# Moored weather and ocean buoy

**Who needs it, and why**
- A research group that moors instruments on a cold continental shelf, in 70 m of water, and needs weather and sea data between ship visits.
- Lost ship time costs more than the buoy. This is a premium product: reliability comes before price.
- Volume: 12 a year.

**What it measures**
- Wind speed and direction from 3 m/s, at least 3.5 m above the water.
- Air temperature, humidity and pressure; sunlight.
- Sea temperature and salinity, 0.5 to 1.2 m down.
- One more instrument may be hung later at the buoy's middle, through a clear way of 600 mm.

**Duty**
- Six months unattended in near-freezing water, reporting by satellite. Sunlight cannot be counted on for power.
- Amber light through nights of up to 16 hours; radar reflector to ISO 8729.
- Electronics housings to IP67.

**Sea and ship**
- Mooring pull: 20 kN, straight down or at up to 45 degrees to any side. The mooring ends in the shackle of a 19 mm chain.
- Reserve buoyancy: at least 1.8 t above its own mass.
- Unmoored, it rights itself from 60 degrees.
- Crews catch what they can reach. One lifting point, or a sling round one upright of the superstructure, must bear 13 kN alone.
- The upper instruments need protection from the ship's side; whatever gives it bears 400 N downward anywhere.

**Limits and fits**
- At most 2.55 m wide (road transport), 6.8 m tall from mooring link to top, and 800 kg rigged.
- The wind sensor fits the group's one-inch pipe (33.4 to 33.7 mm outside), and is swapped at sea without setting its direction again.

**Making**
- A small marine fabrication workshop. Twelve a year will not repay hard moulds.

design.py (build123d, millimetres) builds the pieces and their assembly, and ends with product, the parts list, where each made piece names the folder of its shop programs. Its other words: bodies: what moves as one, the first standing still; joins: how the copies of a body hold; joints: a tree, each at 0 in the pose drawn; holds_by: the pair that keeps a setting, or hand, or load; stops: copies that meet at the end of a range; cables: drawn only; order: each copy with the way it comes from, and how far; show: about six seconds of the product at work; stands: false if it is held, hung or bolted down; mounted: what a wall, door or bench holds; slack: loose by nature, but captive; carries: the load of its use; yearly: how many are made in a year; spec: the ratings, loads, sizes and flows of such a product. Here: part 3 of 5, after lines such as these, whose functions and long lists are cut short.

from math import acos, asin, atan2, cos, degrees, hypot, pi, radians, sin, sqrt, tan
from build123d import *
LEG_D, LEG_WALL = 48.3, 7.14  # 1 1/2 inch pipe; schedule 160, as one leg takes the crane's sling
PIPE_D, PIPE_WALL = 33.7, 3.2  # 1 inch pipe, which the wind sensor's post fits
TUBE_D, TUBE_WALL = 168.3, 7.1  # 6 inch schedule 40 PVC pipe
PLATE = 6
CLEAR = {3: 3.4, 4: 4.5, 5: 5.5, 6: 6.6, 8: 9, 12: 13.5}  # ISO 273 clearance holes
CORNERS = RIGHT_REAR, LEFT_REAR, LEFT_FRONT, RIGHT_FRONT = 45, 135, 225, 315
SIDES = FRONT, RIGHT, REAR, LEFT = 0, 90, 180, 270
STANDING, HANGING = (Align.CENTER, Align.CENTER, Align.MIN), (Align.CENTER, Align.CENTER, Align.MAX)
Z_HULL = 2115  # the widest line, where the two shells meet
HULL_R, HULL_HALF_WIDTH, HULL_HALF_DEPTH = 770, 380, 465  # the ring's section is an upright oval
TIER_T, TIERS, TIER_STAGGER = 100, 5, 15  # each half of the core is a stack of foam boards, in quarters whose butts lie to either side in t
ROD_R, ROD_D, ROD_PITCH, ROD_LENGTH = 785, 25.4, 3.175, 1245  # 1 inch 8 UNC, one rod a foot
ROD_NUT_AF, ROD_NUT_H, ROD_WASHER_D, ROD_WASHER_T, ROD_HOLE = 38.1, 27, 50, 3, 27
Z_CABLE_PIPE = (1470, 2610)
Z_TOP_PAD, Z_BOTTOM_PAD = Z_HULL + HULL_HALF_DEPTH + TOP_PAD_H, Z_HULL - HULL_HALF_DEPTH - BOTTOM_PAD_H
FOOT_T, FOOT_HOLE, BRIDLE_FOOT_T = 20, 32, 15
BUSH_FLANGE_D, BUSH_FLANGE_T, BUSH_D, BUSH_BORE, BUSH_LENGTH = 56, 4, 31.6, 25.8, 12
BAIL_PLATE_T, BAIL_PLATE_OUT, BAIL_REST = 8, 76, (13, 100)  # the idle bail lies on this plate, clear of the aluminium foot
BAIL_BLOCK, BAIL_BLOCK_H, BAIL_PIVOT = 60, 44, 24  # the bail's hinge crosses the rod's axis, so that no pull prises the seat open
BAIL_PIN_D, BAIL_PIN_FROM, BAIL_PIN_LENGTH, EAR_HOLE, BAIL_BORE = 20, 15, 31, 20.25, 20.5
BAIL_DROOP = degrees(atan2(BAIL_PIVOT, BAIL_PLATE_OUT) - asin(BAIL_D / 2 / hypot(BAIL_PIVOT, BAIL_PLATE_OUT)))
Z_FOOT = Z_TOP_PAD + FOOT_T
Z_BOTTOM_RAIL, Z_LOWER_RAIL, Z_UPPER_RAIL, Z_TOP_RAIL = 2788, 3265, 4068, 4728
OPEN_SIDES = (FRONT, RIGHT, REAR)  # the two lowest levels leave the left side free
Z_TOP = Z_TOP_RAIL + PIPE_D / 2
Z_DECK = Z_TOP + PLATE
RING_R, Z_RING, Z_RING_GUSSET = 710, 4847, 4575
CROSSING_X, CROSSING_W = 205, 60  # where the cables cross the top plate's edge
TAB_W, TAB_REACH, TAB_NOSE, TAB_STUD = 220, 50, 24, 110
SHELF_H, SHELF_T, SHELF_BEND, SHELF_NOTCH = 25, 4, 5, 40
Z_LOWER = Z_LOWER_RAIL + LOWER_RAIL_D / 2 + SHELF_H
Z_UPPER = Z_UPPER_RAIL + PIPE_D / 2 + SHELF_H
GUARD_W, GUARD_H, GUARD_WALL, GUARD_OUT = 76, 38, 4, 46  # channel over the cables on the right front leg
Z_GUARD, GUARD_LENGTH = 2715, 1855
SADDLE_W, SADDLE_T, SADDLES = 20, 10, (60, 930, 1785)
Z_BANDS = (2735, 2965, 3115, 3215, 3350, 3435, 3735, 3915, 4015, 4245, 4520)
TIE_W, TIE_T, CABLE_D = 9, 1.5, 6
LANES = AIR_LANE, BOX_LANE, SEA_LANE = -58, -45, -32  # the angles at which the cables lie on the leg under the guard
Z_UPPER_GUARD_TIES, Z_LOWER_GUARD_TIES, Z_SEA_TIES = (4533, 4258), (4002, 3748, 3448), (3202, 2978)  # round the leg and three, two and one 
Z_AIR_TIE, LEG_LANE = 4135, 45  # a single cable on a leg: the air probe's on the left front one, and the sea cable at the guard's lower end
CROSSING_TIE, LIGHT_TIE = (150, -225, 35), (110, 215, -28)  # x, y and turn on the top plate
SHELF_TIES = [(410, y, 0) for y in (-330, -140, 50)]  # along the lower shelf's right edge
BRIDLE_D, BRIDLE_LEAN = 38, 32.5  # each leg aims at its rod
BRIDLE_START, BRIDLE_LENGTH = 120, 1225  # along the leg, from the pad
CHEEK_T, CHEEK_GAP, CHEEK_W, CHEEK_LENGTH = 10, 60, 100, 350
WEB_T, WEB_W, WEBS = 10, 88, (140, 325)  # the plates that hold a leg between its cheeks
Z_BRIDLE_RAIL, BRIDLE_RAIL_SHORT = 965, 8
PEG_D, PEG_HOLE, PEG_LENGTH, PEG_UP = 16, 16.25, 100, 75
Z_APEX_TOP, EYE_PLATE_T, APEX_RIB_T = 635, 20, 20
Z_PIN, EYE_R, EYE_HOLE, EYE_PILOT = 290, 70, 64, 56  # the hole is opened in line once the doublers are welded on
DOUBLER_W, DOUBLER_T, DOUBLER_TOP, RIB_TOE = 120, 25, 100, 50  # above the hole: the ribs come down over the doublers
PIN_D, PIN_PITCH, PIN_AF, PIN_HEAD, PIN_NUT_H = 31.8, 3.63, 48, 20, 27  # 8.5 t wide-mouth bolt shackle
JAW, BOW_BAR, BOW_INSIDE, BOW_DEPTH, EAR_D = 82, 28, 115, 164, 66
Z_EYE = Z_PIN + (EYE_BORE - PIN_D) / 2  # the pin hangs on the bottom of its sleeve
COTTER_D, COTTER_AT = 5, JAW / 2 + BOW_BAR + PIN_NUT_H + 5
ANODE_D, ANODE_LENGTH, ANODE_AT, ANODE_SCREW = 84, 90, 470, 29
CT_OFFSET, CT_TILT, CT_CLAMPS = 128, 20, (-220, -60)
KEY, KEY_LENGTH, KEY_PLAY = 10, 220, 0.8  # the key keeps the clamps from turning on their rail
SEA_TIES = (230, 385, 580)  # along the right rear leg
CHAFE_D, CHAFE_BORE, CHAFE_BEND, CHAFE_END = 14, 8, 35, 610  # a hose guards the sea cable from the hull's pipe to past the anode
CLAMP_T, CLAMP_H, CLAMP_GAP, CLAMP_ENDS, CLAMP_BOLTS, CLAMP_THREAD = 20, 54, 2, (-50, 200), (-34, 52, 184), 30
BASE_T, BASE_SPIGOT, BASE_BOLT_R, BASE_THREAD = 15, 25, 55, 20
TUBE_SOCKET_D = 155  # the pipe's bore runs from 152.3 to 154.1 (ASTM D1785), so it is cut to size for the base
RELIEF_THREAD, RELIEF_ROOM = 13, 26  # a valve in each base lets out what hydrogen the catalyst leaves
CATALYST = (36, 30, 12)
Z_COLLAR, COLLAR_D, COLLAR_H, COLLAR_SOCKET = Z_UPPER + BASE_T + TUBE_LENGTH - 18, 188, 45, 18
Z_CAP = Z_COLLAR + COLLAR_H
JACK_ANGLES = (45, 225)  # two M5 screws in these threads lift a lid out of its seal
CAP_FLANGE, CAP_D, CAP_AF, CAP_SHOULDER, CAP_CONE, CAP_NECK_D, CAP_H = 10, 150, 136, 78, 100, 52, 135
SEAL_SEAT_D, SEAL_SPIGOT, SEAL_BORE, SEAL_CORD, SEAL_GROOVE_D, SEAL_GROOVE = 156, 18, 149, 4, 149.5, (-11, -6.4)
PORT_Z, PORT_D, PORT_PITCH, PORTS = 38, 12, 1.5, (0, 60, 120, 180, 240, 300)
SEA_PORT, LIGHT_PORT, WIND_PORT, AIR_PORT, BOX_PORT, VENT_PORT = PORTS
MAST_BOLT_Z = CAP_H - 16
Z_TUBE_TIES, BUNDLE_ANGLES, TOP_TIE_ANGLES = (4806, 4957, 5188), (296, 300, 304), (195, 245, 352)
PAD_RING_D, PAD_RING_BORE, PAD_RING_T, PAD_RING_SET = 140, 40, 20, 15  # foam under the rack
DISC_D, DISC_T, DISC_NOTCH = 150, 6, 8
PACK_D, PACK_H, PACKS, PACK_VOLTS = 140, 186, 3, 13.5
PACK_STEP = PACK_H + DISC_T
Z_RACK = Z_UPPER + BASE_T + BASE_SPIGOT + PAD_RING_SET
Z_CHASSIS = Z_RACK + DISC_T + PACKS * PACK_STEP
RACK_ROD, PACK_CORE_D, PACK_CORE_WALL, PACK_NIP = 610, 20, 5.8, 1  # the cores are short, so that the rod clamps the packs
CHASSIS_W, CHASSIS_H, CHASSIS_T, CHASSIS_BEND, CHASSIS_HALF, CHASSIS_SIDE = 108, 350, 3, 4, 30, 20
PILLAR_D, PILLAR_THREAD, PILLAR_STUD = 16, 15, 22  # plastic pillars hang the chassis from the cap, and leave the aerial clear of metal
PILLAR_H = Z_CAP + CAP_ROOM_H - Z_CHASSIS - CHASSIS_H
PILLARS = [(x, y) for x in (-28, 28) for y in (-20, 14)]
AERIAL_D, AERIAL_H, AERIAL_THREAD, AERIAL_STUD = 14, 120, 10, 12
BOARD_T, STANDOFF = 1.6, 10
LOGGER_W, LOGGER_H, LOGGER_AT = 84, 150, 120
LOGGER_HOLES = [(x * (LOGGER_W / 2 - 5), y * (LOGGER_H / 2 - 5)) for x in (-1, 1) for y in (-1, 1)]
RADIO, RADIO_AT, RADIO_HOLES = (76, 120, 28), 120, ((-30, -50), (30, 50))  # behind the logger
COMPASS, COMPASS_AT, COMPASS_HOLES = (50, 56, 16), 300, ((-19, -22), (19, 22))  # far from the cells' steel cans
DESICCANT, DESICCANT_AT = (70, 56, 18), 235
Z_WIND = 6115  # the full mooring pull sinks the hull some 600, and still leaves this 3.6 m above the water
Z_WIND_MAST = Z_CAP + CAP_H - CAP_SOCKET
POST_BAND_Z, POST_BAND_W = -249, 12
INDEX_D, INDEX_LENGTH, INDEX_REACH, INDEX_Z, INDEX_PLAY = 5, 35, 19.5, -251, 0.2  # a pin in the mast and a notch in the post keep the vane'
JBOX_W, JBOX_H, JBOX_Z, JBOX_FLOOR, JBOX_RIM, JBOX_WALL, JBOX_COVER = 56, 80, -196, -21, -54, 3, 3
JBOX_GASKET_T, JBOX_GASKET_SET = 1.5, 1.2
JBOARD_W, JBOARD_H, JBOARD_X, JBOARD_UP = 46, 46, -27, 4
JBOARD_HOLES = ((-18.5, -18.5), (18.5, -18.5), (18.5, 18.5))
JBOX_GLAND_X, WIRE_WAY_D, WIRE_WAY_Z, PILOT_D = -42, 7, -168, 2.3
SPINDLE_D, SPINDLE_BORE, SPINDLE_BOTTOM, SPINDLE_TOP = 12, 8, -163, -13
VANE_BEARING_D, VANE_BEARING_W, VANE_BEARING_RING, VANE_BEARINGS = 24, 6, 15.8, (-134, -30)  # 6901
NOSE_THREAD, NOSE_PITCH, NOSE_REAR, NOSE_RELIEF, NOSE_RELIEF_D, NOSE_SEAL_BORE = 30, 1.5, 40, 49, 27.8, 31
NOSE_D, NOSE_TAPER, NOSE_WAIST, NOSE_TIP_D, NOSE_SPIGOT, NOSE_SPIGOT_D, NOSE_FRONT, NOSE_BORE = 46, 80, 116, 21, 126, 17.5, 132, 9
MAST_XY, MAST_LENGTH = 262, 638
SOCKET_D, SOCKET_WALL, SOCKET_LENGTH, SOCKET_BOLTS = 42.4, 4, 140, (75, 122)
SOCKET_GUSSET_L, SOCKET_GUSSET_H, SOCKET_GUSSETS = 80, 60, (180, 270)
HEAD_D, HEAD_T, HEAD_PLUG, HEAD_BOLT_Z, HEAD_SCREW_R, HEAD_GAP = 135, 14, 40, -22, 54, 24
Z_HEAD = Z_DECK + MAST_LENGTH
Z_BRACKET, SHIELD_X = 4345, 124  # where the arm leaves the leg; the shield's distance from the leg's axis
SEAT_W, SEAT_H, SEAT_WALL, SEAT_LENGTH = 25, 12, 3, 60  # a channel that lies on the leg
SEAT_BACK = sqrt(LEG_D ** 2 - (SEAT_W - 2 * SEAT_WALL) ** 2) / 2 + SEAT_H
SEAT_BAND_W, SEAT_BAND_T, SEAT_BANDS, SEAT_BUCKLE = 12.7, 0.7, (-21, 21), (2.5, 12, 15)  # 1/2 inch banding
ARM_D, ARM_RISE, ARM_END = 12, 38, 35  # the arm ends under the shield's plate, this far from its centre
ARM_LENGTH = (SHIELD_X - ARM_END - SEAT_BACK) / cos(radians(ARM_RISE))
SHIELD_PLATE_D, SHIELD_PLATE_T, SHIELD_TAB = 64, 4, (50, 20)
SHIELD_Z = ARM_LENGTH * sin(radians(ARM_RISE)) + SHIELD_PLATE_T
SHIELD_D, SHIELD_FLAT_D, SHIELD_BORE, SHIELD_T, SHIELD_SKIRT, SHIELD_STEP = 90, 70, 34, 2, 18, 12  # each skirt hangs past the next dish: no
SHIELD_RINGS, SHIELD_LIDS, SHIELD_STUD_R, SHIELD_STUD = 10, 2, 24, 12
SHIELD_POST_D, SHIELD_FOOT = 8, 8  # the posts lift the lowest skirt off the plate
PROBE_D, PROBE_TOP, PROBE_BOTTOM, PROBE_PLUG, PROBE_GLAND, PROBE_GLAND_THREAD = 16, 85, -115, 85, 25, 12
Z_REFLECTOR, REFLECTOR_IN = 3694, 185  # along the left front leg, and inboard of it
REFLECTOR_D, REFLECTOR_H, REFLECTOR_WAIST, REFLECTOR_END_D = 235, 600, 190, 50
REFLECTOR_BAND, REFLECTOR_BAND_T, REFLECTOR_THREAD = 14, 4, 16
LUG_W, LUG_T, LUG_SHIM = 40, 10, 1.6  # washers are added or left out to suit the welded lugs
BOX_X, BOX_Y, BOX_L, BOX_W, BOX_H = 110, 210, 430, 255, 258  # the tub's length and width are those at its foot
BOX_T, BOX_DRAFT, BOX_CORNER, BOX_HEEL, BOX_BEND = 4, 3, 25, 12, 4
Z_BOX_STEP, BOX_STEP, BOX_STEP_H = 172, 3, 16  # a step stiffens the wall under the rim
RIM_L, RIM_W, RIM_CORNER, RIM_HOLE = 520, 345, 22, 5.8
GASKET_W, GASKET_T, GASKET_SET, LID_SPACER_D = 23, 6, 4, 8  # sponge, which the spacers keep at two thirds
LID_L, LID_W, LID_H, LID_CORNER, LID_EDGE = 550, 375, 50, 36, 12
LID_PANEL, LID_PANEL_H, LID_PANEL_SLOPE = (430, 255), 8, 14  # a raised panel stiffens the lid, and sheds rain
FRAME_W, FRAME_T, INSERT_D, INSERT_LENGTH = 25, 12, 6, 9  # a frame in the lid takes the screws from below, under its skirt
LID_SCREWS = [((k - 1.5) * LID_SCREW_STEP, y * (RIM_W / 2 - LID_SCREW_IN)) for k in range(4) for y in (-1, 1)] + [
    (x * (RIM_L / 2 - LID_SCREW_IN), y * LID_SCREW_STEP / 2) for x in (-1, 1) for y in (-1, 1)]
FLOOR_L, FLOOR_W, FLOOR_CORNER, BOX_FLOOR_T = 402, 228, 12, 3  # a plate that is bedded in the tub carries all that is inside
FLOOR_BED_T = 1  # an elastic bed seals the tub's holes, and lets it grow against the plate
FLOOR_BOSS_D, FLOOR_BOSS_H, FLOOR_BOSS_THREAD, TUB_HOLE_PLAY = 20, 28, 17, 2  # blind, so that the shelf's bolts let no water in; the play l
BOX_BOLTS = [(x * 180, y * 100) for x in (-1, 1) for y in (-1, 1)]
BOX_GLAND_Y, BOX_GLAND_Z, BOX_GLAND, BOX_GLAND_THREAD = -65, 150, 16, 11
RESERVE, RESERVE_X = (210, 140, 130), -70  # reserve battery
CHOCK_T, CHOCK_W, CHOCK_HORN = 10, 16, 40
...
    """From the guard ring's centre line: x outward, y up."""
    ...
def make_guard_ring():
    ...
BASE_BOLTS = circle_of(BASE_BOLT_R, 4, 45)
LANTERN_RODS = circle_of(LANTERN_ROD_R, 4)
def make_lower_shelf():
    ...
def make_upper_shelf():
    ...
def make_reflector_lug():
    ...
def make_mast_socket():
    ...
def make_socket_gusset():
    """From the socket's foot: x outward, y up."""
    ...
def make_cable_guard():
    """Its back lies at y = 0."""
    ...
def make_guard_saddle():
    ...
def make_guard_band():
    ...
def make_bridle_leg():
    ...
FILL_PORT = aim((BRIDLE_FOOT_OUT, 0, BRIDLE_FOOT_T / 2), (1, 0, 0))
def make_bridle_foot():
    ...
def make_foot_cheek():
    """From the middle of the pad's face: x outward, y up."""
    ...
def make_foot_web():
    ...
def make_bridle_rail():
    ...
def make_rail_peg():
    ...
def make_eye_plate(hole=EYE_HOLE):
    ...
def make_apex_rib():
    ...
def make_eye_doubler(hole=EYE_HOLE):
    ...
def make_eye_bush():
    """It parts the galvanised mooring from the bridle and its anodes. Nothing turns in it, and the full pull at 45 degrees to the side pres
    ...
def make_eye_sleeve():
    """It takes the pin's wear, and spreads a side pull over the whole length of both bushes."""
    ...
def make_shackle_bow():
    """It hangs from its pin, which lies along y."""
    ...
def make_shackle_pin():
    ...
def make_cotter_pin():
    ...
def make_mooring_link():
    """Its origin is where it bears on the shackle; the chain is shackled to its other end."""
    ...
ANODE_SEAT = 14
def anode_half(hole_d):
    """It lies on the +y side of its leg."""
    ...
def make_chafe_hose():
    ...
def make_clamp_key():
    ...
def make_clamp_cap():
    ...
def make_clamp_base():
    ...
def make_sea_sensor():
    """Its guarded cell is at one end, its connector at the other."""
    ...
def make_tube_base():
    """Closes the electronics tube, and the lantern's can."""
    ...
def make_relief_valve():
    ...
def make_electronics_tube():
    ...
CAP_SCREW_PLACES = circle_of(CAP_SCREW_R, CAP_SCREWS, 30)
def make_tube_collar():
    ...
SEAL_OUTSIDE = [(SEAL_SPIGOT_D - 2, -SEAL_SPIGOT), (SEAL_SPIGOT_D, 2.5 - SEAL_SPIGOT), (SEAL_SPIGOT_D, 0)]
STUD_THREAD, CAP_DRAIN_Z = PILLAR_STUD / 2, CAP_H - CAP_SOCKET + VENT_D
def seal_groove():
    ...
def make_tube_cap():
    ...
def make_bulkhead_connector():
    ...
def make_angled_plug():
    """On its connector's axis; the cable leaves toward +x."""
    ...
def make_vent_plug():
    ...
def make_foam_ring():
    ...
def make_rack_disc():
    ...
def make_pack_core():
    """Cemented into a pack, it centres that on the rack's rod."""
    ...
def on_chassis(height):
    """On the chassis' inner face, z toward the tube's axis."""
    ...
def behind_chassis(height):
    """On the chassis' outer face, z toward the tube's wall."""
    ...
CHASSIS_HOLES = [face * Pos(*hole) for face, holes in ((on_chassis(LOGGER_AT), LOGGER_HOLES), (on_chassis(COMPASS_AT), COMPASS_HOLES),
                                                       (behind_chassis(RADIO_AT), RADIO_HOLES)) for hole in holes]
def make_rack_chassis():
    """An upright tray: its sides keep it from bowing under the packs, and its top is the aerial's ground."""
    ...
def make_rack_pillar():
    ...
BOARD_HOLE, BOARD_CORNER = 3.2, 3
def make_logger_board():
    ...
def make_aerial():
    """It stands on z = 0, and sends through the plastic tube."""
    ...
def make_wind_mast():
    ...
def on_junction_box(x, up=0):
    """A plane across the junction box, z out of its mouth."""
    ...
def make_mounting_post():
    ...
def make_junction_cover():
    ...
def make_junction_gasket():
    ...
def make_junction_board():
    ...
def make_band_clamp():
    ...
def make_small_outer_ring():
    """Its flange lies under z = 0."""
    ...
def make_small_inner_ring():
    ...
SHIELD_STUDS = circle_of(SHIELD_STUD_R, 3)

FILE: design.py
def make_bracket_seat():
    """Its back lies at y = 0."""
    with BuildPart() as part:
        with BuildSketch():
            Rectangle(SEAT_W, SEAT_H, align=(Align.CENTER, Align.MIN))
            with Locations((0, SEAT_WALL)):
                Rectangle(SEAT_W - 2 * SEAT_WALL, SEAT_H, align=(Align.CENTER, Align.MIN), mode=Mode.SUBTRACT)
        extrude(amount=SEAT_LENGTH / 2, both=True)
    return part.part


def make_seat_band():
    """Round the leg and the seat; its buckle lies behind the leg."""
    corners = [(SEAT_BACK - 0.1, side * (SEAT_W / 2 - 0.1), 0.15) for side in (-1, 1)]
    with BuildPart() as part:
        for grow, mode in ((SEAT_BAND_T, Mode.ADD), (0, Mode.SUBTRACT)):
            with BuildSketch():
                add(wrapped(LEG_D / 2, corners, grow))
                Rectangle(SEAT_BACK + grow, SEAT_W, align=(Align.MIN, Align.CENTER))
            extrude(amount=SEAT_BAND_W / 2, both=True, mode=mode)
        with Locations((-LEG_D / 2 - 0.1, 0, 0)):
            Box(*SEAT_BUCKLE, align=(Align.MAX, Align.CENTER, Align.CENTER))
    return part.part


def make_shield_arm():
    """A rod up z, mitred to the seat's back below and to the shield's plate above."""
    s, c = sin(radians(ARM_RISE)), cos(radians(ARM_RISE))
    with BuildPart() as part:
        with Locations((0, 0, ARM_LENGTH / 2)):
            Cylinder(ARM_D / 2, ARM_LENGTH + 2 * ARM_D)
        split(bisect_by=Plane((0, 0, 0), z_dir=(s, 0, c)), keep=Keep.TOP)
        split(bisect_by=Plane((0, 0, ARM_LENGTH), z_dir=(-c, 0, s)), keep=Keep.BOTTOM)
    return part.part


def make_shield_plate():
    with BuildPart() as part:
        with BuildSketch() as outline:
            Circle(SHIELD_PLATE_D / 2)
            Rectangle(*SHIELD_TAB, align=(Align.MAX, Align.CENTER))
            fillet(outline.vertices().group_by(Axis.X)[0], 6)
            Circle(PROBE_GLAND / 2 + 0.25, mode=Mode.SUBTRACT)
            with Locations(*SHIELD_STUDS):
                Circle(CLEAR[4] / 2, mode=Mode.SUBTRACT)
        extrude(amount=-SHIELD_PLATE_T)
    return part.part


def make_radiation_shield():
    """A stack of dishes on three posts, whose studs point down; the top dishes are closed."""
    dishes = SHIELD_RINGS + SHIELD_LIDS
    with BuildPart() as part:
        for k in range(dishes):
            top, bore = SHIELD_FOOT + (k + 1) * SHIELD_STEP, SHIELD_BORE * (k < SHIELD_RINGS)
            under, rim = top - SHIELD_T, top - SHIELD_SKIRT
            revolve(half_section([(bore, under), (SHIELD_FLAT_D - 2, under), (SHIELD_D - 4, rim), (SHIELD_D, rim),
                                  (SHIELD_D, rim + 1), (SHIELD_FLAT_D, top), (bore, top)]), Axis.Z)
        with Locations(*SHIELD_STUDS):
            Cylinder(SHIELD_POST_D / 2, SHIELD_FOOT + dishes * SHIELD_STEP - SHIELD_T / 2, align=STANDING)
            Cylinder(2, SHIELD_STUD, align=HANGING)
    return part.part


def make_air_probe():
    with BuildPart() as part:
        revolve(half_section([(0, PROBE_BOTTOM), (PROBE_D, PROBE_BOTTOM), (PROBE_D, PROBE_TOP - 35), (PROBE_D - 2, PROBE_TOP - 35), (PROBE_D - 2, PROBE_TOP - 2),
                              (PROBE_D - 6, PROBE_TOP), (0, PROBE_TOP)]), Axis.Z)
    return part.part


def make_probe_plug():
    with BuildPart() as part:
        revolve(half_section([(0, -PROBE_PLUG), (10, -PROBE_PLUG), (18, -45), (28, -36), (28, 4), (22, 10), (PROBE_D, 10), (PROBE_D, 0), (0, 0)]), Axis.Z)
    return part.part


# ================================================================ radar reflector
def make_radar_reflector():
    outer, top, seam, end = REFLECTOR_D / 2, REFLECTOR_H / 2, REFLECTOR_WAIST / 2, REFLECTOR_END_D / 2
    dome, band = outer - end, outer + REFLECTOR_BAND_T
    with BuildPart() as part:
        with BuildSketch(Plane.XZ):
            with BuildLine():
                Polyline((end, top), (0, top), (0, 0), (outer, 0), (outer, seam - REFLECTOR_BAND), (band - 1, seam - REFLECTOR_BAND), (band, seam),
                         (outer, seam + 10), (outer, top - dome))
                CenterArc((end, top - dome), dome, 0, 90)
            make_face()
        revolve(axis=Axis.Z)
        with Locations((0, 0, top)):
            Hole(4, REFLECTOR_THREAD)
        mirror(about=Plane.XY)
    return part.part


# ================================================================ white box
def tub_flare(z):
    """How far the tub's wall has leant out at this height."""
    return z * tan(radians(BOX_DRAFT)) + BOX_STEP * (z > Z_BOX_STEP)


def tub_form(inset, top):
    """All that lies inside the tub's outside (inset 0) or inside its wall (inset BOX_T), up to top."""
    with BuildPart() as part:
        for z in (inset, Z_BOX_STEP, Z_BOX_STEP + BOX_STEP_H, top):
            grow = tub_flare(z) - inset
            with BuildSketch(Plane.XY.offset(z)):
                RectangleRounded(BOX_L + 2 * grow, BOX_W + 2 * grow, BOX_CORNER + grow)
        loft(ruled=True)
        fillet(part.edges().group_by(Axis.Z)[0], BOX_HEEL - inset)
    return part.part


def tub_under_plate(inset, length, width, thickness):
    """That form, blended into a plate at the rim."""
    rim = BOX_H - BOX_T + inset
    with BuildPart() as part:
        add(tub_form(inset, rim))
        with BuildSketch(Plane.XY.offset(rim)):
            RectangleRounded(length, width, RIM_CORNER)
        extrude(amount=thickness)
        fillet(part.faces().filter_by(Plane.XY).sort_by(Axis.Z)[1].inner_wires()[0].edges(), BOX_BEND + inset)
    return part.part


TUB_HOLES = [(x, y, CLEAR[8] + TUB_HOLE_PLAY) for x, y in BOX_BOLTS] + [(BAROMETER_X, STATIC_Y, RELIEF_ROOM)]
TUB_PORTS = [Rot(0, 0, turn) * Pos(BOX_L / 2 + tub_flare(BOX_GLAND_Z), BOX_GLAND_Y, BOX_GLAND_Z) * Rot(0, 90 + BOX_DRAFT, 0) for turn in (0, 180)]


def make_box_tub():
    """Its ends take the cable gland at the right, and the pressure port at the left."""
    with BuildPart() as part:
        add(tub_under_plate(0, RIM_L, RIM_W, BOX_T))
        add(tub_under_plate(BOX_T, LID_L, LID_W, BOX_T), mode=Mode.SUBTRACT)
        for x, y, d in TUB_HOLES:
            with Locations((x, y)):
                Cylinder(d / 2, 3 * BOX_T, mode=Mode.SUBTRACT)
        with Locations(*[(x, y, BOX_H) for x, y in LID_SCREWS]):
            Cylinder(RIM_HOLE / 2, 3 * BOX_T, mode=Mode.SUBTRACT)
        with Locations(*TUB_PORTS):
            Cylinder(BOX_GLAND / 2 + 0.25, 3 * BOX_T, mode=Mode.SUBTRACT)
    return part.part


def make_floor_bed():
    with BuildPart() as part:
        with BuildSketch():
            RectangleRounded(FLOOR_L, FLOOR_W, FLOOR_CORNER)
            for x, y, d in TUB_HOLES:
                with Locations((x, y)):
                    Circle(d / 2, mode=Mode.SUBTRACT)
        extrude(amount=FLOOR_BED_T)
    return part.part


def make_box_floor():
    with BuildPart() as part:
        with BuildSketch():
            RectangleRounded(FLOOR_L, FLOOR_W, FLOOR_CORNER)
            with Locations(*BOX_BOLTS):
                Circle(CLEAR[8] / 2, mode=Mode.SUBTRACT)
            with Locations((BAROMETER_X, STATIC_Y)):
                Circle(CLEAR[12] / 2, mode=Mode.SUBTRACT)
        extrude(amount=BOX_FLOOR_T)
    return part.part


def make_floor_boss():
    with BuildPart() as part:
        Cylinder(FLOOR_BOSS_D / 2, FLOOR_BOSS_H, align=STANDING)
        with Locations(aim((0, 0, 0), (0, 0, -1))):
            add(tapped_hole(8, FLOOR_BOSS_THREAD), mode=Mode.SUBTRACT)
    return part.part


def box_frame(width, thickness, hole_d=None):
    with BuildPart() as part:
        with BuildSketch():
            RectangleRounded(RIM_L, RIM_W, RIM_CORNER)
            RectangleRounded(RIM_L - 2 * width, RIM_W - 2 * width, 2 * BOX_CORNER, mode=Mode.SUBTRACT)
            if hole_d:
                with Locations(*LID_SCREWS):
                    Circle(hole_d / 2, mode=Mode.SUBTRACT)
        extrude(amount=thickness)
    return part.part


def make_lid_frame():
    return box_frame(FRAME_W, FRAME_T, INSERT_D)


def make_box_gasket():
    return box_frame(GASKET_W, GASKET_T, LID_SPACER_D + 1)


def lid_form(inset, depth):
    """All that lies inside the lid's outside (inset 0) or inside its wall (inset BOX_T), down to depth under its top."""
    with BuildPart() as part:
        for z in (-depth, -inset):
            grow = -(LID_H + z) * tan(radians(BOX_DRAFT)) - inset
            with BuildSketch(Plane.XY.offset(z)):
                RectangleRounded(LID_L + 2 * grow, LID_W + 2 * grow, LID_CORNER + grow)
        loft(ruled=True)
        fillet(part.edges().group_by(Axis.Z)[-1], LID_EDGE - inset)
        for z, step in ((0, 0), (LID_PANEL_H, LID_PANEL_SLOPE)):
            grow = -step - inset * tan(atan2(LID_PANEL_H, LID_PANEL_SLOPE) / 2)
            with BuildSketch(Plane.XY.offset(z - inset)):
                RectangleRounded(LID_PANEL[0] + 2 * grow, LID_PANEL[1] + 2 * grow, LID_CORNER + grow)
        loft(ruled=True)
        shoulder, panel = part.faces().filter_by(Plane.XY).sort_by(Axis.Z)[-2:]
        foot = shoulder.inner_wires()[0].edges()
        fillet(panel.edges(), LID_EDGE - inset)
        fillet(foot, LID_EDGE - BOX_T + inset)
    return part.part


def make_box_lid():
    with BuildPart() as part:
        add(lid_form(0, LID_H))
        add(lid_form(BOX_T, LID_H), mode=Mode.SUBTRACT)
    return part.part


def make_battery_strap():
    side, foot, top = RESERVE[1] / 2 + STRAP_T / 2 + 1, STRAP_T / 2, RESERVE[2] + STRAP_T / 2
    half = [(STRAP_STUD + 12, foot), (side, foot), (side, top)]
    with BuildPart() as part:
        extrude(bent_section([(-y, z) for y, z in half] + half[::-1], STRAP_T, STRAP_BEND, Plane.YZ), STRAP_W / 2, both=True)
        with Locations((0, -STRAP_STUD, 0), (0, STRAP_STUD, 0)):
            Cylinder(STUD_HOLE / 2, 4 * STRAP_T, mode=Mode.SUBTRACT)
    return part.part


def make_battery_chock():
    """It takes one end of the battery, which lies toward -x."""
    with BuildPart() as part:
        with BuildSketch() as outline:
            with Locations((CHOCK_W, 0)):
                Rectangle(CHOCK_W + CHOCK_HORN, RESERVE[1] + 2 * CHOCK_W, align=(Align.MAX, Align.CENTER))
            fillet(outline.vertices(), 5)
            with Locations((0.25, 0)):
                Rectangle(2 * CHOCK_HORN, RESERVE[1] + 0.5, align=(Align.MAX, Align.CENTER), mode=Mode.SUBTRACT)
        extrude(amount=CHOCK_T)
    return part.part


def make_reserve_battery():
    with BuildPart() as part:
        Box(*RESERVE, align=STANDING)
        fillet(part.edges().filter_by(Axis.X), 6)
    return part.part


def make_barometer():
    with BuildPart() as part:
        add(module(BAROMETER))
        Box(BAROMETER[0] - 20, 2 * BAROMETER_STUD + 16, STRAP_T, align=STANDING)
        with Locations((0, -BAROMETER_STUD, 0), (0, BAROMETER_STUD, 0)):
            Hole(STUD_HOLE / 2)
        with Locations((0, NIPPLE_Y, BAROMETER[2])):
            add(ring(NIPPLE_D, NIPPLE_D - 2, NIPPLE_H))
    return part.part


def make_static_boss():
    return ring(STATIC_BOSS_D, PORT_D, STATIC_BOSS_H)


def make_hose_barb():
    with BuildPart() as part:
        extrude(hexagon(17), BARB_HEAD)
        Cylinder(NIPPLE_D / 2, BARB_HEAD + NIPPLE_H, align=STANDING)
        Cylinder(PORT_D / 2, 10, align=HANGING)
        Hole(NIPPLE_D / 2 - 1)
    return part.part

def make_static_hose():
    """From the barometer's nipple, over to the barb."""
    radius, leg = (STATIC_Y - NIPPLE_Y) / 2, NIPPLE_H + 8
    with BuildPart() as part:
        with BuildLine(Plane.YZ):
            Line((0, 0), (0, leg))
            ThreePointArc((0, leg), (radius, leg + radius), (2 * radius, leg))
            Line((2 * radius, leg), (2 * radius, 0))
        sweep(annulus(HOSE_D, NIPPLE_D - 0.4))
    return part.part


def make_static_head():
    """It hangs from z = 0. Wind from any side runs straight between its two discs, past the hole in the upper one."""
    upper = 2 * STATIC_T + STATIC_GAP - STATIC_DROP
    with BuildPart() as part:
        Cylinder(PORT_D / 2, BOX_FLOOR_T + 10, align=STANDING)
        extrude(hexagon(19), -14)
        Cylinder(PORT_D / 2, -upper, align=HANGING)
        with Locations((0, 0, upper)):
            Cylinder(STATIC_D / 2, STATIC_T, align=HANGING)
        Hole(2)
        with Locations((0, 0, -STATIC_DROP)):
            Cylinder(STATIC_D / 2, STATIC_T, align=STANDING)
            with PolarLocations(STATIC_D / 2 - 5, 3):
                Cylinder(1.5, STATIC_GAP + 2 * STATIC_T, align=STANDING)
    return part.part


def make_floor_stud():
    with BuildPart() as part:
        Cylinder(STUD_FLANGE / 2, 1, align=STANDING)
        Cylinder(2.5, STUD_LENGTH, align=STANDING)
    return part.part


def strip_pad_blank():
    with BuildPart() as part:
        with BuildSketch():
            RectangleRounded(*STRIP_PAD, 4)
        extrude(amount=CHOCK_T)
    return part.part


def make_strip_pad():
    with BuildPart() as part:
        add(strip_pad_blank())
        with Locations(*[(x, 0, CHOCK_T) for x in STRIP_SCREWS]):
            add(tapped_hole(2.5, STRIP_THREAD), mode=Mode.SUBTRACT)
    return part.part


def make_terminal_strip():
    """Its poles stand in a row along x; the wires enter along y."""
    with BuildPart() as part:
        Box((STRIP_POLES - 1) * STRIP_PITCH, 5, STRIP_BODY_H, align=STANDING)
        with GridLocations(STRIP_PITCH, 0, STRIP_POLES, 1):
            Box(STRIP_PITCH - 1, STRIP_W, STRIP_BODY_H, align=STANDING)
            with Locations((0, -4.2), (0, 4.2)):
                Cylinder(3, STRIP_H, align=STANDING)
        with GridLocations(STRIP_PITCH, 0, STRIP_POLES - 1, 1):
            Hole(1.35)
    return part.part


def make_pressure_port():
    """The box breathes through this membrane vent, whose hood sheds water"""
    with BuildPart() as part:
        revolve(half_section([(5, -BOX_GLAND_THREAD), (BOX_GLAND, -BOX_GLAND_THREAD), (BOX_GLAND, 0), (24, 0), (24, 9), (18, 13), (0, 13), (0, 9), (5, 9)]), Axis.Z)
    return part.part


# ================================================================ lantern
LANTERN_DECK_OUTSIDE = [*SEAL_OUTSIDE, (LANTERN_DECK_D, 0), (LANTERN_DECK_D, LANTERN_DECK_T - 2), (LANTERN_DECK_D - 4, LANTERN_DECK_T)]
LENS_FLOOR = LANTERN_DECK_T - LENS_SEAT
LANTERN_DECK_INSIDE = [(LENS_D + 1.2, LANTERN_DECK_T), (LENS_D + 0.2, LANTERN_DECK_T - 0.5), (LENS_D + 0.2, LENS_FLOOR), (LANTERN_BORE, LENS_FLOOR)]
CARRIER_SEAT = CARRIER_T - SEAL_SPIGOT
LANTERN_DECK_UNDER = [(CARRIER_D + 1, -SEAL_SPIGOT), (CARRIER_D + 1, CARRIER_SEAT), (LANTERN_BORE, CARRIER_SEAT)]
FLASHER_HOLES, CARRIER_SCREWS, CARRIER_THREAD = circle_of(FLASHER_HOLE_R, 3, 90), circle_of(CARRIER_SCREW_R, 3, 30), 8
DECK_JACKS = [polar((TUBE_D + SEAL_SEAT_D + 2) / 4, a) for a in JACK_ANGLES]  # over the can's rim

CAN_SEAT = [(SEAL_SEAT_D + 2, CAN_LENGTH), (SEAL_SEAT_D, CAN_LENGTH - 3), (SEAL_SEAT_D, CAN_LENGTH - SEAL_SPIGOT - 2), (TUBE_SOCKET_D, CAN_LENGTH - SEAL_SPIGOT - 4)]


def make_lantern_can():
    with BuildPart() as part:
        revolve(half_section([(TUBE_SOCKET_D, 0), (TUBE_D, 0), (TUBE_D, CAN_LENGTH), *CAN_SEAT]), Axis.Z)
    return part.part


def make_lantern_battery():
    with BuildPart() as part:
        with BuildSketch():
            RectangleRounded(LANTERN_PACK_W, LANTERN_PACK_W, LANTERN_PACK_CORNER)
        extrude(amount=LANTERN_PACK_H)
        with Locations((0, 0, LANTERN_PACK_H)):
            Box(*PACK_SOCKET, align=STANDING)
    return part.part


def make_battery_nest():
    """Its four corners are cut oversize, and keep the pack from turning; gas passes between them."""
    with BuildPart() as part:
        with BuildSketch():
            Circle(TUBE_SOCKET_D / 2 + NEST_SQUEEZE)
            RectangleRounded(LANTERN_PACK_W, LANTERN_PACK_W, LANTERN_PACK_CORNER, mode=Mode.SUBTRACT)
            with PolarLocations(LANTERN_PACK_W / 2 + NEST_WEB + NEST_NOTCH_R, 4):
                Circle(NEST_NOTCH_R, mode=Mode.SUBTRACT)
        extrude(amount=PAD_RING_T)
    return part.part


def make_battery_pad():
    return ring(BATTERY_PAD_D, CARRIER_HOLE, PAD_RING_T)


def make_lantern_deck():
    with BuildPart() as part:
        revolve(half_section(LANTERN_DECK_UNDER[::-1] + LANTERN_DECK_OUTSIDE + LANTERN_DECK_INSIDE), Axis.Z)
        extrude(seal_groove(), SEAL_GROOVE[1] - SEAL_GROOVE[0], mode=Mode.SUBTRACT)
        with Locations(*LANTERN_RODS):
            Hole(CLEAR[6] / 2)
        with Locations(*DECK_JACKS):
            Hole(2.5)
        with Locations(*[aim((x, y, CARRIER_SEAT), (0, 0, -1)) for x, y in CARRIER_SCREWS]):
            add(tapped_hole(3, CARRIER_THREAD), mode=Mode.SUBTRACT)
    return part.part


def carrier_blank():
    return ring(CARRIER_D, CARRIER_HOLE, CARRIER_T)


def make_flasher_carrier():
    with BuildPart() as part:
        add(carrier_blank())
        with Locations(*CARRIER_SCREWS):
            Hole(CLEAR[3] / 2)
        with Locations(*FLASHER_HOLES):
            Hole(1.5)
    return part.part


LENS_FOCUS = CARRIER_SEAT + 2 * FLASHER_POST + BOARD_T + LED_UP - LENS_FLOOR
BELT_EDGE_D = LENS_D - 2 * (BELT_R - sqrt(BELT_R ** 2 - BELT_HALF ** 2))
LENS_TOP = [(LENS_D, LENS_H - 8), (LENS_D - 14, LENS_H + 6), (44, LENS_H + LENS_CONE - 26), (8, LENS_H + LENS_CONE)]  # the spike keeps birds off
LENS_INSIDE = [(LENS_BORE, 0), (LENS_BORE, LENS_DEPTH)]


def lens_prisms(side):
    """(diameter, z) from the belt's edge, upward (side 1) or downward (side -1); each prism is steeper than the last."""
    depths = [LENS_D - BELT_EDGE_D] + [2 * PRISM_H * tan(radians(slope)) for slope in PRISM_SLOPES]
    return [(d, LENS_FOCUS + side * (BELT_HALF + k * PRISM_H)) for k, depth in enumerate(depths) for d in (LENS_D - depth, LENS_D)]


def make_lantern_lens():
    outline = [*lens_prisms(1), *LENS_TOP, (0, LENS_H + LENS_CONE), (0, LENS_DEPTH), *LENS_INSIDE[::-1], (LENS_D, 0), *lens_prisms(-1)[::-1]]
    outline = [(d / 2, z) for d, z in outline]
    with BuildPart() as part:
        with BuildSketch(Plane.XZ):
            with BuildLine():
                Polyline(*outline)
                ThreePointArc(outline[-1], (LENS_D / 2, LENS_FOCUS), outline[0])
            make_face()
        revolve(axis=Axis.Z)
    return part.part


def make_flasher_board():
    with BuildPart() as part:
        with BuildSketch():
            Circle(FLASHER_D / 2)
            with Locations(*FLASHER_HOLES):
                Circle(BOARD_HOLE / 2, mode=Mode.SUBTRACT)
        extrude(amount=BOARD_T)
    return part.part


def make_flasher_post():
    with BuildPart() as part:
        extrude(hexagon(5.5), FLASHER_POST)
        Cylinder(1.5, 6, align=HANGING)
        with Locations((0, 0, FLASHER_POST)):
            Hole(1.5, 8)
    return part.part


# ================================================================ places
FLIP, UPRIGHT, FORWARD = Rot(180, 0, 0), Rot(90, 0, 0), Rot(0, 90, 0)
UPPER_HALF, LOWER_HALF = Pos(0, 0, Z_HULL), Pos(0, 0, Z_HULL) * Rot(0, 0, 2 * RIGHT_REAR) * FLIP
CORE_PLACES = [[half * Rot(0, 0, corner) * Pos(0, 0, tier * TIER_T) for half in (UPPER_HALF, LOWER_HALF) for corner in CORNERS] for tier in range(TIERS)]
PIPE_ENDS = [Pos(*CABLE_PIPE_AT, Z_CABLE_PIPE[1]), Pos(*CABLE_PIPE_AT, Z_CABLE_PIPE[0]) * FLIP]
ROD_AXES = [Rot(0, 0, corner) * Pos(ROD_R, 0, 0) for corner in CORNERS]
CROWNS = [axis * Pos(0, 0, Z_HULL) * end * Pos(0, 0, HULL_HALF_DEPTH) for end in (Pos(), FLIP) for axis in ROD_AXES]
Z_BAIL_PLATE = Z_FOOT + BUSH_FLANGE_T
Z_BAIL_BLOCK = Z_BAIL_PLATE + BAIL_PLATE_T
Z_BRIDLE_FOOT = Z_BOTTOM_PAD - BRIDLE_FOOT_T
Z_ROD_TOP = Z_BAIL_BLOCK + BAIL_BLOCK_H + ROD_NUT_H + 6
BAILS = [axis * Pos(0, 0, Z_BAIL_BLOCK + BAIL_PIVOT) * Rot(0, BAIL_DROOP, 0) for axis in ROD_AXES]
EYE = Pos(0, 0, Z_EYE) * Rot(0, 0, RIGHT_REAR)
EYE_FACES = [EYE * Rot(0, 0, turn) * UPRIGHT * Pos(0, 0, EYE_PLATE_T / 2) for turn in (180, 0)]
BOW = Pos(0, 0, Z_PIN) * Rot(0, 0, RIGHT_REAR)
PIN = BOW * Rot(-90, 0, 0)
SEA_CLAMPS = [Pos(x, BRIDLE_HALF, Z_BRIDLE_RAIL) * Rot(CT_TILT, 0, 0) * Rot(0, -90, 0) for x in CT_CLAMPS]
SEA_SENSOR = Pos(0, BRIDLE_HALF, Z_BRIDLE_RAIL) * Rot(CT_TILT, 0, 0) * Pos(0, 0, CT_OFFSET) * FORWARD
SEA_KEY = Pos(sum(CT_CLAMPS) / 2 - CT_CLAMPS[0], 0, 0) * SEA_CLAMPS[0] * Pos(0, (PIPE_D + KEY) / 2, 0)
ANODES = [on_bridle(corner, ANODE_AT) for corner in (RIGHT_FRONT, RIGHT_REAR)]
CHAFE = on_bridle(RIGHT_REAR, 0) * UPRIGHT
GUARD = on_leg(RIGHT_FRONT, Z_GUARD)
ON_CROSSING, ON_DECK = (Pos(0, 0, Z_DECK) * tie_place(*tie) for tie in (CROSSING_TIE, LIGHT_TIE))
ON_SHELF = [Pos(0, 0, Z_LOWER) * tie_place(*tie) for tie in SHELF_TIES]
REFLECTOR_LEG = on_leg(LEFT_FRONT, Z_REFLECTOR)
REFLECTOR = REFLECTOR_LEG * Pos(-REFLECTOR_IN, 0, 0)
BRACKET = on_leg(LEFT_FRONT, Z_BRACKET) * Rot(0, 0, -45)
SHIELD = BRACKET * Pos(SHIELD_X, 0, SHIELD_Z)
ARM = BRACKET * Pos(SEAT_BACK, 0, 0)
CAP = Pos(0, 0, Z_CAP)
CHASSIS = Pos(0, 0, Z_CHASSIS)
CHASSIS_TOP = CHASSIS * Pos(0, 0, CHASSIS_H)
LOGGER = CHASSIS * on_chassis(LOGGER_AT) * Pos(0, 0, STANDOFF)
CABLE_PORTS = PORTS[:-1]
WIND = Pos(0, 0, Z_WIND)
NOSE = WIND * FORWARD
JBOARD = WIND * on_junction_box(JBOARD_X, JBOARD_UP).location
JRIM = WIND * on_junction_box(JBOX_RIM).location
JCOVER = JRIM * Pos(0, 0, JBOX_GASKET_SET)
JGLAND = WIND * Pos(JBOX_GLAND_X, 0, JBOX_Z - JBOX_H / 2) * FLIP
SMALL_BEARINGS = [NOSE * Pos(0, 0, NOSE_REAR), NOSE * Pos(0, 0, NOSE_FRONT) * FLIP]
MAST = Pos(MAST_XY, MAST_XY, Z_DECK) * Rot(0, 0, 90)
HEAD = MAST * Pos(0, 0, MAST_LENGTH)
LIGHT = Pos(MAST_XY, MAST_XY, Z_HEAD + HEAD_T + HEAD_GAP)
BOX = Pos(BOX_X, BOX_Y, Z_LOWER)
BOX_FLOOR = BOX * Pos(0, 0, BOX_T + FLOOR_BED_T + BOX_FLOOR_T)
BOX_RIM = BOX * Pos(0, 0, BOX_H)
LID_FRAME = BOX_RIM * Pos(0, 0, GASKET_SET)
BOX_HOLES = [BOX * port for port in TUB_PORTS]
STRIP = BOX_FLOOR * Pos(*STRIP_AT, CHOCK_T) * Rot(0, 0, 90)
STATIC = BOX_FLOOR * Pos(BAROMETER_X, STATIC_Y, 0)
LANTERN = Pos(LANTERN_X, LANTERN_Y, Z_LOWER)
LANTERN_PACK = LANTERN * Pos(0, 0, BASE_T + BASE_SPIGOT)
LANTERN_DECK = Pos(LANTERN_X, LANTERN_Y, Z_LANTERN)
CARRIER = LANTERN_DECK * Pos(0, 0, -SEAL_SPIGOT)
FLASHER = CARRIER * Pos(0, 0, CARRIER_T + 2 * FLASHER_POST)
BASES = [Pos(0, 0, Z_UPPER), LANTERN]


def on_side(side, z):
    """The middle of a tower rail: x along it, y inward."""
    return Rot(0, 0, side) * Pos(0, -tower_half(z), z)


def round_rail(side, z, x):
    """Where a tie holds a cable on the outside of a tower rail."""
    return on_side(side, z) * Plane((x, 0, 0), x_dir=(0, 0, -1), z_dir=(-1, 0, 0)).location


def in_knee(side, end):
    """Where a bottom rail meets a leg, in the plane of the tower's side."""
    along = Vector(-end, 0, 0)
    return on_side(side, Z_BOTTOM_RAIL) * Plane((end * tower_half(Z_BOTTOM_RAIL), 0, 0), x_dir=along, z_dir=along.cross(Vector(0, TOWER_SLOPE, 1))).location


def on_port(angle):
    """A port's seat on the cap: z outward, x down."""
    return CAP * Rot(0, 0, angle) * Pos(CAP_AF / 2, 0, PORT_Z) * FORWARD


def across(place, z, grip, side):
    """Where a cross bolt's head (side 1) or its nut (side -1) bears."""
    return place * aim((0, side * grip / 2, z), (0, side, 0))


TABS = [on_side(side, Z_BOTTOM_RAIL) * Pos(0, 0, PIPE_D / 2) for side in (FRONT, REAR)]
CROSS_BOLTS = [(MAST, z, SOCKET_D) for z in SOCKET_BOLTS]

if __name__ == "__main__":
    shell, sleeve, top_pad, bottom_pad, bush = make_hull_shell(), make_rod_sleeve(), make_top_pad(), make_bottom_pad(), make_isolating_bush()
    collar, bed, sealant, grommet, eye_bush = make_sleeve_collar(), make_pad_bed(), make_rod_sealant(), make_pipe_grommet(), make_eye_bush()
    tie_rod, rod_nut, rod_washer = rod(ROD_D, ROD_LENGTH), nut(ROD_D, ROD_NUT_AF, ROD_NUT_H, 6), ring(ROD_WASHER_D, ROD_HOLE, ROD_WASHER_T)
    waist, flank, bilge, shoulder, crown_board = make_core_waist(), make_core_flank(), make_core_bilge(), make_core_shoulder(), make_core_crown()
    nipple = make_fill_nipple()
    bail_plate, bail_block, bail, bail_pin, leg, foot = make_bail_plate(), make_bail_block(), make_bail(), make_bail_pin(), make_tower_leg(), make_tower_foot()
    bottom_rail, lower_rail, upper_rail, top_rail = make_bottom_rail(), make_lower_rail(), make_upper_rail(), make_top_rail()
    knee, corner_gusset, ring_gusset, tab, lug = make_knee_gusset(), make_corner_gusset(), make_ring_gusset(), make_rail_tab(), make_reflector_lug()
    saddle, band = make_guard_saddle(), make_guard_band()
    bridle_leg, bridle_foot, cheek, web, bridle_rail, peg = make_bridle_leg(), make_bridle_foot(), make_foot_cheek(), make_foot_web(), make_bridle_rail(), make_rail_peg()
    apex_rib, doubler, clamp_cap, clamp_base = make_apex_rib(), make_eye_doubler(), make_clamp_cap(), make_clamp_base()
    anode_cap, anode_base, chock = anode_half(CLEAR[6]), anode_half(6), make_battery_chock()
    base, connector, plug, disc, pillar = make_tube_base(), make_bulkhead_connector(), make_angled_plug(), make_rack_disc(), make_rack_pillar()
    leg_tie, catalyst, snug = cable_tie(BRIDLE_D / 2, (180, CHAFE_D / 2), lying=CHAFE_D), module(CATALYST), CABLE_D / 2 + 0.2
    upper_guard_tie, lower_guard_tie = (cable_tie(LEG_D / 2, *[(lane, snug) for lane in lanes]) for lanes in (LANES, LANES[1:]))
    tower_tie, shelf_tie = cable_tie(LEG_D / 2, (LEG_LANE, snug)), plate_tie(SHELF_T)
    pack, seal, standoff = ring(PACK_D, PACK_CORE_D + 0.4, PACK_H), o_ring(SEAL_BORE, SEAL_CORD), nut(3, 5.5, STANDOFF)
    bundle_tie, pipe_tie = cable_tie(TUBE_D / 2, *[(angle, snug) for angle in (*BUNDLE_ANGLES, LIGHT_PORT)]), cable_tie(PIPE_D / 2, (90, snug))
    vane_inner, vane_outer = ring(VANE_BEARING_RING, SPINDLE_D, VANE_BEARING_W), ring(VANE_BEARING_D, VANE_BEARING_RING + 0.2, VANE_BEARING_W)
    small_inner, small_outer = make_small_inner_ring(), make_small_outer_ring()
    seat_band, floor_boss, flasher_post, nest, pack_core = make_seat_band(), make_floor_boss(), make_flasher_post(), make_battery_nest(), make_pack_core()
    nut4, nut5, nut6, nut8, nut12 = (lock_nut(size) for size in (4, 5, 6, 8, 12))
    board_screw, tapping_screw, set_screw = pan_screw(3, 6), pan_screw(2.9, 9.5), rod(3, 5)

    assembly = Compound(children=[
        UPPER_HALF * shell,  # Upper shell-1
        LOWER_HALF * shell,  # Lower shell-1
        *[place * waist for place in CORE_PLACES[0]],  # Core waist
        *[place * flank for place in CORE_PLACES[1]],  # Core flank
        *[place * bilge for place in CORE_PLACES[2]],  # Core bilge
        *[place * shoulder for place in CORE_PLACES[3]],  # Core shoulder
        *[place * crown_board for place in CORE_PLACES[4]],  # Core crown
        Pos(0, 0, Z_HULL) * make_outer_seam_tape(),  # Outer seam tape-1
        Pos(0, 0, Z_HULL) * make_inner_seam_tape(),  # Inner seam tape-1
        *[axis * Pos(0, 0, Z_BOTTOM_PAD) * sleeve for axis in ROD_AXES],  # Rod sleeve
        *[axis * Pos(0, 0, Z_BOTTOM_PAD) * sealant for axis in ROD_AXES],  # Rod sealant
        Pos(*CABLE_PIPE_AT, Z_CABLE_PIPE[0]) * make_cable_pipe(),  # Cable pipe-1
        *[end * grommet for end in PIPE_ENDS],  # Pipe grommet
        *[crown * collar for crown in CROWNS],  # Sleeve collar
        *[crown * bed for crown in CROWNS],  # Pad bed
        *[axis * Pos(0, 0, Z_TOP_PAD) * top_pad for axis in ROD_AXES],  # Top pad
        *[axis * Pos(0, 0, Z_BOTTOM_PAD) * FLIP * bottom_pad for axis in ROD_AXES],  # Bottom pad
        *[axis * Pos(0, 0, Z_ROD_TOP) * tie_rod for axis in ROD_AXES],  # Through rod
        *[axis * Pos(0, 0, Z_FOOT) * bush for axis in ROD_AXES],  # Isolating bush
        *[axis * Pos(0, 0, Z_BAIL_PLATE) * bail_plate for axis in ROD_AXES],  # Bail plate
        *[axis * Pos(0, 0, Z_BAIL_BLOCK) * bail_block for axis in ROD_AXES],  # Bail block
        *[place * bail for place in BAILS],  # Bail
        *[place * aim((0, side * BAIL_PIN_FROM, 0), (0, side, 0)) * bail_pin for place in BAILS for side in (-1, 1)],  # Bail pin
        *[axis * Pos(0, 0, Z_BRIDLE_FOOT) * FLIP * rod_washer for axis in ROD_AXES],  # Rod washer
        *[axis * Pos(0, 0, Z_BAIL_BLOCK + BAIL_BLOCK_H) * rod_nut for axis in ROD_AXES],  # Rod nut
        *[axis * Pos(0, 0, Z_BRIDLE_FOOT - ROD_WASHER_T) * FLIP * rod_nut for axis in ROD_AXES],  # Rod nut

        *[axis * Pos(0, 0, Z_TOP_PAD) * foot for axis in ROD_AXES],  # Tower foot
        *[on_leg(corner, Z_FOOT) * leg for corner in CORNERS],  # Tower leg
        *[on_side(side, Z_BOTTOM_RAIL) * bottom_rail for side in OPEN_SIDES],  # Bottom rail
        *[on_side(side, Z_LOWER_RAIL) * lower_rail for side in OPEN_SIDES],  # Lower rail
        *[on_side(side, Z_UPPER_RAIL) * upper_rail for side in SIDES],  # Upper rail
        *[on_side(side, Z_TOP_RAIL) * top_rail for side in SIDES],  # Top rail
        *[in_knee(side, end) * knee for side in (FRONT, REAR) for end in (-1, 1)],  # Knee gusset
        *[on_side(side, Z_BOTTOM_RAIL) * Pos(-tower_half(Z_BOTTOM_RAIL), 0, 0) * corner_gusset for side in (RIGHT, REAR)],  # Corner gusset
        *[place * tab for place in TABS],  # Rail tab
        *[place * Pos(0, TAB_REACH, TAB_STUD / 2) * rod(12, TAB_STUD) for place in TABS],  # Tab stud
        *[place * Pos(0, TAB_REACH, 0) * end * nut12 for end in (Pos(0, 0, PLATE), FLIP) for place in TABS],  # Tab nut
        Pos(0, 0, Z_LOWER) * make_lower_shelf(),  # Lower shelf-1
        Pos(0, 0, Z_UPPER) * make_upper_shelf(),  # Upper shelf-1
        Pos(0, 0, Z_TOP) * make_top_plate(),  # Top plate-1
        *[Rot(0, 0, corner) * Pos(RING_R, 0, Z_RING) * UPRIGHT * ring_gusset for corner in CORNERS],  # Ring gusset
        Pos(0, 0, Z_RING) * make_guard_ring(),  # Guard ring-1
        *[REFLECTOR_LEG * end * Pos(0, 0, REFLECTOR_H / 2 + LUG_SHIM) * lug for end in (Pos(), FLIP)],  # Reflector lug
        MAST * make_mast_socket(),  # Mast socket-1
        *[Pos(MAST_XY, MAST_XY, Z_DECK) * Rot(0, 0, turn) * Pos(SOCKET_D / 2, 0, 0) * UPRIGHT * make_socket_gusset() for turn in SOCKET_GUSSETS],  # Socket gusset
        Pos(0, 0, Z_TOP) * make_tube_trim(),  # Tube trim-1
        Pos(CROSSING_X, -DECK_HALF, Z_TOP) * make_edge_trim(),  # Edge trim-1
        GUARD * Pos(GUARD_OUT, 0, 0) * Rot(0, 0, 90) * make_cable_guard(),  # Cable guard-1
        *[GUARD * Pos(0, 0, along) * saddle for along in SADDLES],  # Guard saddle
        *[on_leg(RIGHT_FRONT, z) * band for z in Z_BANDS],  # Guard band
        *[on_leg(RIGHT_FRONT, z) * upper_guard_tie for z in Z_UPPER_GUARD_TIES],  # Upper guard tie
        *[on_leg(RIGHT_FRONT, z) * lower_guard_tie for z in Z_LOWER_GUARD_TIES],  # Lower guard tie
        *[on_leg(RIGHT_FRONT, z) * tower_tie for z in Z_SEA_TIES],  # Tower tie
        on_leg(LEFT_FRONT, Z_AIR_TIE) * tower_tie,  # Tower tie-3
        ON_CROSSING * plate_tie(PLATE, len(LANES)),  # Crossing tie-1
        ON_DECK * plate_tie(PLATE),  # Deck tie-1
        *[place * shelf_tie for place in ON_SHELF],  # Shelf tie

        *[axis * Pos(0, 0, Z_BRIDLE_FOOT) * bridle_foot for axis in ROD_AXES],  # Bridle foot
        *[axis * Pos(0, 0, Z_BRIDLE_FOOT) * FILL_PORT * nipple for axis in ROD_AXES],  # Fill nipple
        *[axis * Pos(0, side * (CHEEK_GAP + CHEEK_T) / 2, Z_BOTTOM_PAD) * UPRIGHT * cheek for side in (-1, 1) for axis in ROD_AXES],  # Foot cheek
        *[on_bridle(corner, along) * web for along in WEBS for corner in CORNERS],  # Foot web
        *[on_bridle(corner, BRIDLE_START) * bridle_leg for corner in CORNERS],  # Bridle leg
        *[Rot(0, 0, side) * Pos(0, -BRIDLE_HALF, Z_BRIDLE_RAIL) * bridle_rail for side in (FRONT, REAR)],  # Bridle rail
        *[Rot(0, 0, side) * Pos(0, -BRIDLE_HALF, Z_BRIDLE_RAIL + PEG_UP) * peg for side in (FRONT, REAR)],  # Rail peg
        EYE * UPRIGHT * make_eye_plate(),  # Eye plate-1
        *[Pos(0, 0, Z_EYE) * Rot(0, 0, corner) * UPRIGHT * apex_rib for corner in (LEFT_REAR, RIGHT_FRONT)],  # Apex rib
        *[face * doubler for face in EYE_FACES],  # Eye doubler
        *[face * Pos(0, 0, DOUBLER_T) * eye_bush for face in EYE_FACES],  # Eye bush
        EYE * UPRIGHT * make_eye_sleeve(),  # Eye sleeve-1
        BOW * make_shackle_bow(),  # Shackle bow-1
        PIN * make_shackle_pin(),  # Shackle pin-1
        PIN * Pos(0, 0, JAW / 2 + BOW_BAR) * nut(PIN_D, PIN_AF, PIN_NUT_H),  # Shackle nut-1
        PIN * Pos(PIN_D / 2 + 1.5, 0, COTTER_AT) * FORWARD * make_cotter_pin(),  # Cotter pin-1
        BOW * Pos(0, 0, -BOW_DEPTH) * make_mooring_link(),  # Mooring link-1
        *[place * anode_cap for place in ANODES],  # Anode cap
        *[place * Rot(0, 0, 180) * anode_base for place in ANODES],  # Anode base
        *[across(place * Pos(x, 0, 0), 0, 2 * ANODE_SEAT, 1) * cap_screw(6, 30) for place in ANODES for x in (-ANODE_SCREW, ANODE_SCREW)],  # Anode screw

        SEA_SENSOR * make_sea_sensor(),  # Sea sensor-1
        SEA_KEY * make_clamp_key(),  # Clamp key-1
        CHAFE * make_chafe_hose(),  # Chafe hose-1
        *[on_bridle(RIGHT_REAR, along) * leg_tie for along in SEA_TIES],  # Leg tie
        *[place * clamp_base for place in SEA_CLAMPS],  # Clamp base
        *[place * FLIP * clamp_cap for place in SEA_CLAMPS],  # Clamp cap
        *[across(place * Pos(x, 0, 0), 0, 2 * CLAMP_H, -1) * hex_bolt(8, 80) for place in SEA_CLAMPS for x in CLAMP_BOLTS],  # Clamp bolt

        *[place * base for place in BASES],  # Tube base
        *[place * Pos(x, y, -SHELF_T) * FLIP * hex_bolt(8, 20) for place in BASES for x, y in BASE_BOLTS],  # Base bolt
        *[place * FLIP * make_relief_valve() for place in BASES],  # Relief valve
        Pos(0, 0, Z_UPPER + BASE_T) * make_electronics_tube(),  # Electronics tube-1
        Pos(0, 0, Z_COLLAR) * make_tube_collar(),  # Tube collar-1
        CAP * make_tube_cap(),  # Tube cap-1
        *[place * Pos(0, 0, sum(SEAL_GROOVE) / 2) * seal for place in (CAP, LANTERN_DECK)],  # Cap seal
        *[CAP * Pos(x, y, CAP_FLANGE) * cap_screw(5, 20) for x, y in CAP_SCREW_PLACES],  # Cap screw
        *[on_port(a) * connector for a in CABLE_PORTS],  # Bulkhead connector
        *[on_port(a) * Rot(0, 0, 180 if a == WIND_PORT else 0) * plug for a in CABLE_PORTS],  # Angled plug
        on_port(VENT_PORT) * make_vent_plug(),  # Vent plug-1
        *[Pos(0, 0, z) * bundle_tie for z in Z_TUBE_TIES[:2]],  # Bundle tie
        Pos(0, 0, Z_TUBE_TIES[2]) * cable_tie(TUBE_D / 2, *[(angle, snug) for angle in (*TOP_TIE_ANGLES, LIGHT_PORT)]),  # Top tie-1
        Pos(0, 0, Z_RACK - PAD_RING_SET) * make_foam_ring(),  # Foam ring-1
        *[Pos(0, 0, Z_RACK + k * PACK_STEP) * disc for k in range(PACKS + 1)],  # Rack disc
        *[Pos(0, 0, Z_RACK + DISC_T + k * PACK_STEP) * pack_core for k in range(PACKS)],  # Pack core
        *[Pos(0, 0, Z_RACK + DISC_T + k * PACK_STEP) * pack for k in range(PACKS)],  # Battery pack
        Pos(0, 0, Z_RACK - 12 + RACK_ROD) * rod(8, RACK_ROD),  # Rack rod-1
        *[place * nut8 for place in (Pos(0, 0, Z_RACK) * FLIP, CHASSIS * Pos(0, 0, CHASSIS_T))],  # Rack nut
        CHASSIS * make_rack_chassis(),  # Rack chassis-1
        *[CHASSIS_TOP * Pos(x, y, 0) * pillar for x, y in PILLARS],  # Rack pillar
        *[CHASSIS_TOP * Pos(x, y, PILLAR_H + STUD_THREAD) * rod(5, PILLAR_STUD) for x, y in PILLARS],  # Pillar stud
        *[CHASSIS_TOP * Pos(x, y, -CHASSIS_T) * FLIP * cap_screw(5, 16) for x, y in PILLARS],  # Chassis screw
        CHASSIS_TOP * make_aerial(),  # Aerial-1
        CHASSIS_TOP * Pos(0, 0, -CHASSIS_T) * FLIP * nut(AERIAL_THREAD, 14, 4),  # Aerial nut-1
        *[LOGGER * Pos(x, y, -STANDOFF) * standoff for x, y in LOGGER_HOLES],  # Standoff
        LOGGER * make_logger_board(),  # Logger board-1
        *[LOGGER * Pos(x, y, BOARD_T) * board_screw for x, y in LOGGER_HOLES],  # Logger screw
        *[CHASSIS * hole * Pos(0, 0, -CHASSIS_T) * FLIP * pan_screw(3, 8) for hole in CHASSIS_HOLES],  # Rack screw
        CHASSIS * behind_chassis(RADIO_AT) * module(RADIO, RADIO_HOLES),  # Satellite transmitter-1
        CHASSIS * on_chassis(COMPASS_AT) * module(COMPASS, COMPASS_HOLES),  # Compass-1
        CHASSIS * on_chassis(DESICCANT_AT) * module(DESICCANT),  # Desiccant-1
        CHASSIS * behind_chassis(DESICCANT_AT) * catalyst,  # Catalyst-1
        Pos(0, 0, Z_WIND_MAST) * make_wind_mast(),  # Wind mast-1
        across(CAP, MAST_BOLT_Z, CAP_NECK_D, 1) * hex_bolt(6, 65),  # Wind mast bolt-1
        across(CAP, MAST_BOLT_Z, CAP_NECK_D, -1) * nut6,  # Wind mast nut-1
        WIND * Pos(-INDEX_REACH, 0, INDEX_Z) * FORWARD * pin(INDEX_D, INDEX_LENGTH),  # Index pin-1

        WIND * make_mounting_post(),  # Mounting post-1
        WIND * Pos(0, 0, POST_BAND_Z) * make_band_clamp(),  # Band clamp-1
        JBOARD * make_junction_board(),  # Junction board-1
        *[JBOARD * Pos(x, y, BOARD_T) * tapping_screw for x, y in JBOARD_HOLES],  # Junction screw
        JRIM * make_junction_gasket(),  # Junction gasket-1
        JCOVER * make_junction_cover(),  # Junction cover-1
